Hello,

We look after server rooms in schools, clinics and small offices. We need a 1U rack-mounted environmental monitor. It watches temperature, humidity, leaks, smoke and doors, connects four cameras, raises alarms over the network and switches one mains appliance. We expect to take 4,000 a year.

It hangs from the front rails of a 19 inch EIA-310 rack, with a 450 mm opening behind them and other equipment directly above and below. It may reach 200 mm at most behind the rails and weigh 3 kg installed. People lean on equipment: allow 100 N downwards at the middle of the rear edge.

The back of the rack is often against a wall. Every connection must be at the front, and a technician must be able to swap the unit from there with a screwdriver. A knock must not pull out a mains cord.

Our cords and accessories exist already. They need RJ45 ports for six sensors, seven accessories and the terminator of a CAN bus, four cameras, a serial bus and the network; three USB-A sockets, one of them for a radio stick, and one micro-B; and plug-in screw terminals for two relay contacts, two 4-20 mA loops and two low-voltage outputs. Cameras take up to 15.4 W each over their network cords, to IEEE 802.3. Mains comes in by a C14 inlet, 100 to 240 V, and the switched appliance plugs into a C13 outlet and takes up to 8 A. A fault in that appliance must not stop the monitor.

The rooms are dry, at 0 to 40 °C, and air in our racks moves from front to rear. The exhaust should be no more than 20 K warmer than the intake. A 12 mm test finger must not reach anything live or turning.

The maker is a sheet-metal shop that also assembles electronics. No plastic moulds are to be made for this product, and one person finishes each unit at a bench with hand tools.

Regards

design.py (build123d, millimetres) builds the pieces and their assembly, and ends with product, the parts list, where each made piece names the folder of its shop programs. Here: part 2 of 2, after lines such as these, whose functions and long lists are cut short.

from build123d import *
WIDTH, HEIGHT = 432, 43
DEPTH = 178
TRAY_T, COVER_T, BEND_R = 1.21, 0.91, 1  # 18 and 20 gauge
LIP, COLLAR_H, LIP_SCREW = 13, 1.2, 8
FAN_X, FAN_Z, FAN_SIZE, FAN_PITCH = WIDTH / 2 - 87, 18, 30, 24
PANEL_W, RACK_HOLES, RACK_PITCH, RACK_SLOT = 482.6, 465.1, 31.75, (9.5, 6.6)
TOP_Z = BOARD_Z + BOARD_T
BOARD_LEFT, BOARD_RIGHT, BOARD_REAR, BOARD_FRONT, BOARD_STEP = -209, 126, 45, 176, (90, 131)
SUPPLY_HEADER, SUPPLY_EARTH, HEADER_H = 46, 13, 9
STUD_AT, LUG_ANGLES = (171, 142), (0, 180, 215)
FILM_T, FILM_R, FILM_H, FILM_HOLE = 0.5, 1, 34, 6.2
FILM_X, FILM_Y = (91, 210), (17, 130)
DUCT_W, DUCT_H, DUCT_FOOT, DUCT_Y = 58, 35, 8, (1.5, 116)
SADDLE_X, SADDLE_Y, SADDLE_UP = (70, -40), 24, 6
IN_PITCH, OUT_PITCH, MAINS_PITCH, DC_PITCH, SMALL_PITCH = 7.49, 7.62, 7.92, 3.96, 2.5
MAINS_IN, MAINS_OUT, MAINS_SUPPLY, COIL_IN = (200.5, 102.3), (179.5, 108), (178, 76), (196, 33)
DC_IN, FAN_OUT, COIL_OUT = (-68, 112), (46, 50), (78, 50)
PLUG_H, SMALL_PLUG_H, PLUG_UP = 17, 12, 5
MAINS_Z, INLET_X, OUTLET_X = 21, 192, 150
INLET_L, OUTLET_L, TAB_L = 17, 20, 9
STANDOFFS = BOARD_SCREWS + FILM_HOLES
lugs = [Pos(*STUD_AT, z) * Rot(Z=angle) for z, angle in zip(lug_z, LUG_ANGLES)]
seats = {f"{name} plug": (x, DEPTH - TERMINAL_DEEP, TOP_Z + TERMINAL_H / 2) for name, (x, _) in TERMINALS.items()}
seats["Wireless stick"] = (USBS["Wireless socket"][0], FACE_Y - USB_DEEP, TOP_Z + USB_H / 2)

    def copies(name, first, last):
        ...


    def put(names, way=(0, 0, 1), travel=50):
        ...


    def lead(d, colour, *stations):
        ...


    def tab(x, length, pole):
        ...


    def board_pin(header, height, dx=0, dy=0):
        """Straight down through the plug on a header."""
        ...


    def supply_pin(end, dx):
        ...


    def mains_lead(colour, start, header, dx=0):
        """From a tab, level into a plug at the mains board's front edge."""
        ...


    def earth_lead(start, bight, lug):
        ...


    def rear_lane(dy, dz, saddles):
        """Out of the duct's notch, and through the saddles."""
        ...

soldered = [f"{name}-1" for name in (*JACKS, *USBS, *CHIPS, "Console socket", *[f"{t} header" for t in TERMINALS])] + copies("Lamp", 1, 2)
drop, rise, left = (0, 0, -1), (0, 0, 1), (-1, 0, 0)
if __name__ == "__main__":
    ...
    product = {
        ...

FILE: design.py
        "cables": [  # they end in insulated receptacles and latching plugs, which are not drawn
            mains_lead("brown", tab(INLET_X, INLET_L, "left"), MAINS_IN),
            mains_lead("blue", tab(INLET_X, INLET_L, "right"), MAINS_IN, -IN_PITCH),
            mains_lead("blue", tab(OUTLET_X, OUTLET_L, "left"), MAINS_OUT),
            mains_lead("brown", tab(OUTLET_X, OUTLET_L, "right"), MAINS_OUT, -OUT_PITCH),
            earth_lead(tab(INLET_X, INLET_L, "earth"), ((INLET_X + 2, STUD_AT[1], 12), drop), lugs[0]),
            earth_lead(tab(OUTLET_X, OUTLET_L, "earth"), ((OUTLET_X - 1, STUD_AT[1], 15), drop), lugs[1]),
            earth_lead(supply_pin(1, SUPPLY_EARTH), ((OUTLET_X + 5, FILM_Y[1] - 5, 18), drop), lugs[2]),
            *[lead(2.4, colour, supply_pin(1, (0.5 - k) * MAINS_PITCH), ((OUTLET_X, DUCT_Y[1] + 4 + 3 * k, 30), (1, 0, 0)),
                   ((MAINS_SUPPLY[0] + k * MAINS_PITCH, MAINS_SUPPLY[1] + 14, 32), (0, -1, 0)),
                   *board_pin(MAINS_SUPPLY, PLUG_H, k * MAINS_PITCH)) for k, colour in enumerate(("blue", "brown"))],
            *[lead(2, colour, supply_pin(-1, (k - 0.5) * DC_PITCH), ((FAN_X - 16, SADDLE_Y - 3 * k, 24), (-1, -0.5, 0)), *rear_lane(1.5 - 3 * k, 1.5, SADDLE_X),
                   ((DC_IN[0] + (1 - k) * DC_PITCH, BOARD_REAR + 10, 24 + 3 * k), (0, 1, 0)), ((DC_IN[0] + k * DC_PITCH, DC_IN[1] - 10, 31), (0, 1, 0)),
                   *board_pin(DC_IN, PLUG_H, k * DC_PITCH)) for k, colour in enumerate(("red", "black"))],
            *[lead(1, colour, ((FAN_X - FAN_SIZE / 2, TRAY_T + 3 - k, FAN_Z - 8), left), *rear_lane(1.5 - 1.5 * k, -1.5, SADDLE_X[:1]),
                   ((FAN_OUT[0] + (2 - k) * SMALL_PITCH, FAN_OUT[1] - 12, 24), (0, 1, 0)),
                   *board_pin(FAN_OUT, SMALL_PLUG_H, (2 - k) * SMALL_PITCH)) for k, colour in enumerate(("yellow", "red", "black"))],
            # The relay's coil leads lie on the duct's roof, away from the mains leads
            *[lead(1.2, colour, ((COIL_OUT[0] + k * SMALL_PITCH, COIL_OUT[1], TOP_Z), rise),
                   *[((FAN_X + s * DUCT_W / 2, COIL_OUT[1] - 8 - 2 * k, TRAY_T + FILM_T + DUCT_H + 1), (1, 0, 0)) for s in (-1, 1)],
                   *board_pin(COIL_IN, SMALL_PLUG_H, k * SMALL_PITCH)) for k, colour in enumerate(("orange", "white"))],
        ],
        "order": [
            put(["Tray-1"]),
            put(copies("Standoff", 1, len(STANDOFFS)) + ["Earth stud-1"], drop, 15),
            {"put": copies("Clinch nut", 1, 4), "path": [[10, 0, 0], [0, -10, 0], [0, 0, 45]]},
            {"put": copies("Clinch nut", 5, 8), "path": [[-10, 0, 0], [0, -10, 0], [0, 0, 45]]},
            *[put([name]) for name in ("Toothed washer-1", "Earth lug-1", "Earth nut-1", "Toothed washer-2", "Earth lug-2", "Earth lug-3", "Earth nut-2")],
            put(["Mains inlet-1", "Mains outlet-1"], (0, 1, 0), 35),
            {"put": ["Fan frame-1", "Fan rotor-1"], "path": [[0, 15, 0], [0, 0, 45]]},
            put(copies("Fan screw", 1, 3), (0, -1, 0), 20), {"put": copies("Fan nut", 1, 3), "path": [[0, 10, 0], [0, 0, 45]]},
            put(["Insulator-1"]),
            {"group": "board", "steps": [put(names) for names in (["Main board-1"], soldered, ["Reset switch-1", "Reset button-1"], copies("Thermal pad", 1, 2),
                                                                  copies("Heat sink", 1, 2), copies("Pin spring", 1, 4), copies("Push pin", 1, 4))]},
            {"put": ["@board"], "path": [[0, -3, 0], [0, 0, 4], [0, -14, 0], [0, 0, 45]]},
            put(["Power supply-1", "Mains board-1"] + copies("Wire saddle", 1, 2)),
            put(copies("Board screw", 1, len(STANDOFFS))),
            {"put": ["Air duct-1"], "path": [[0, 0, 1], [0, LIP, 0], [0, 0, 45]]},
            put(["Cover-1"]), put(copies("Cover screw", 1, 8), travel=10),
            *[put(names, (s, 0, 0), 15) for k, s in enumerate((-1, 1))
              for names in ([f"Rack bracket-{k + 1}"], copies("Toothed washer", 4 * k + 3, 4 * k + 6), copies("Bracket screw", 4 * k + 1, 4 * k + 4))],
            put([f"{name}-1" for name in (*seats, "Bus terminator")] + copies("Cord retainer", 1, 2), (0, 1, 0), 15),
        ],
        "show": [{"move": {"Wireless stick": 15}, "seconds": 0.8}, {"move": {"Wireless stick": 0}, "seconds": 0.8},
                 {"light": True, "seconds": 0.6}, {"move": {"fan": 2880}, "seconds": 4, "steady": True}],
        "stands": False, "mounted": copies("Rack bracket", 1, 2),  # in use it hangs on the rack's own screws and cage nuts

        "spec": {
            "size": [PANEL_W, None, HEIGHT], "grams": 2450, "volts": 230, "watts": 100, "ip": 20,  # its own draw with every port loaded; the outlet's load comes on top
            # The outlet is the panel form of the C13, sheet F, with a housing round its boss
            "mates": [["Rack bracket-1", "rack 19 1U"], ["Mains inlet-1", "C14"], ["Mains outlet-1", "C13"], ["Uplink jack-1", "RJ45 jack"], ["Sensor jacks-1", "RJ45 jack"]],
            "loads": [{"on": "Cover-1", "newtons": 100, "way": drop, "at": [0, LIP_SCREW, HEIGHT]},  # a hand on the far edge
                      {"on": "Mains inlet-1", "newtons": 60, "way": [0, -1, 0], "at": [INLET_X, DEPTH, MAINS_Z]}],  # a cord pushed home
            "swap": {"pull": [0, 1, 0], "grip": "Rack bracket-1", "tools": True},
            "air": {"in": [0, 1, 0], "watts": 24, "rise": 18, "inlet": 40},
        },
    }
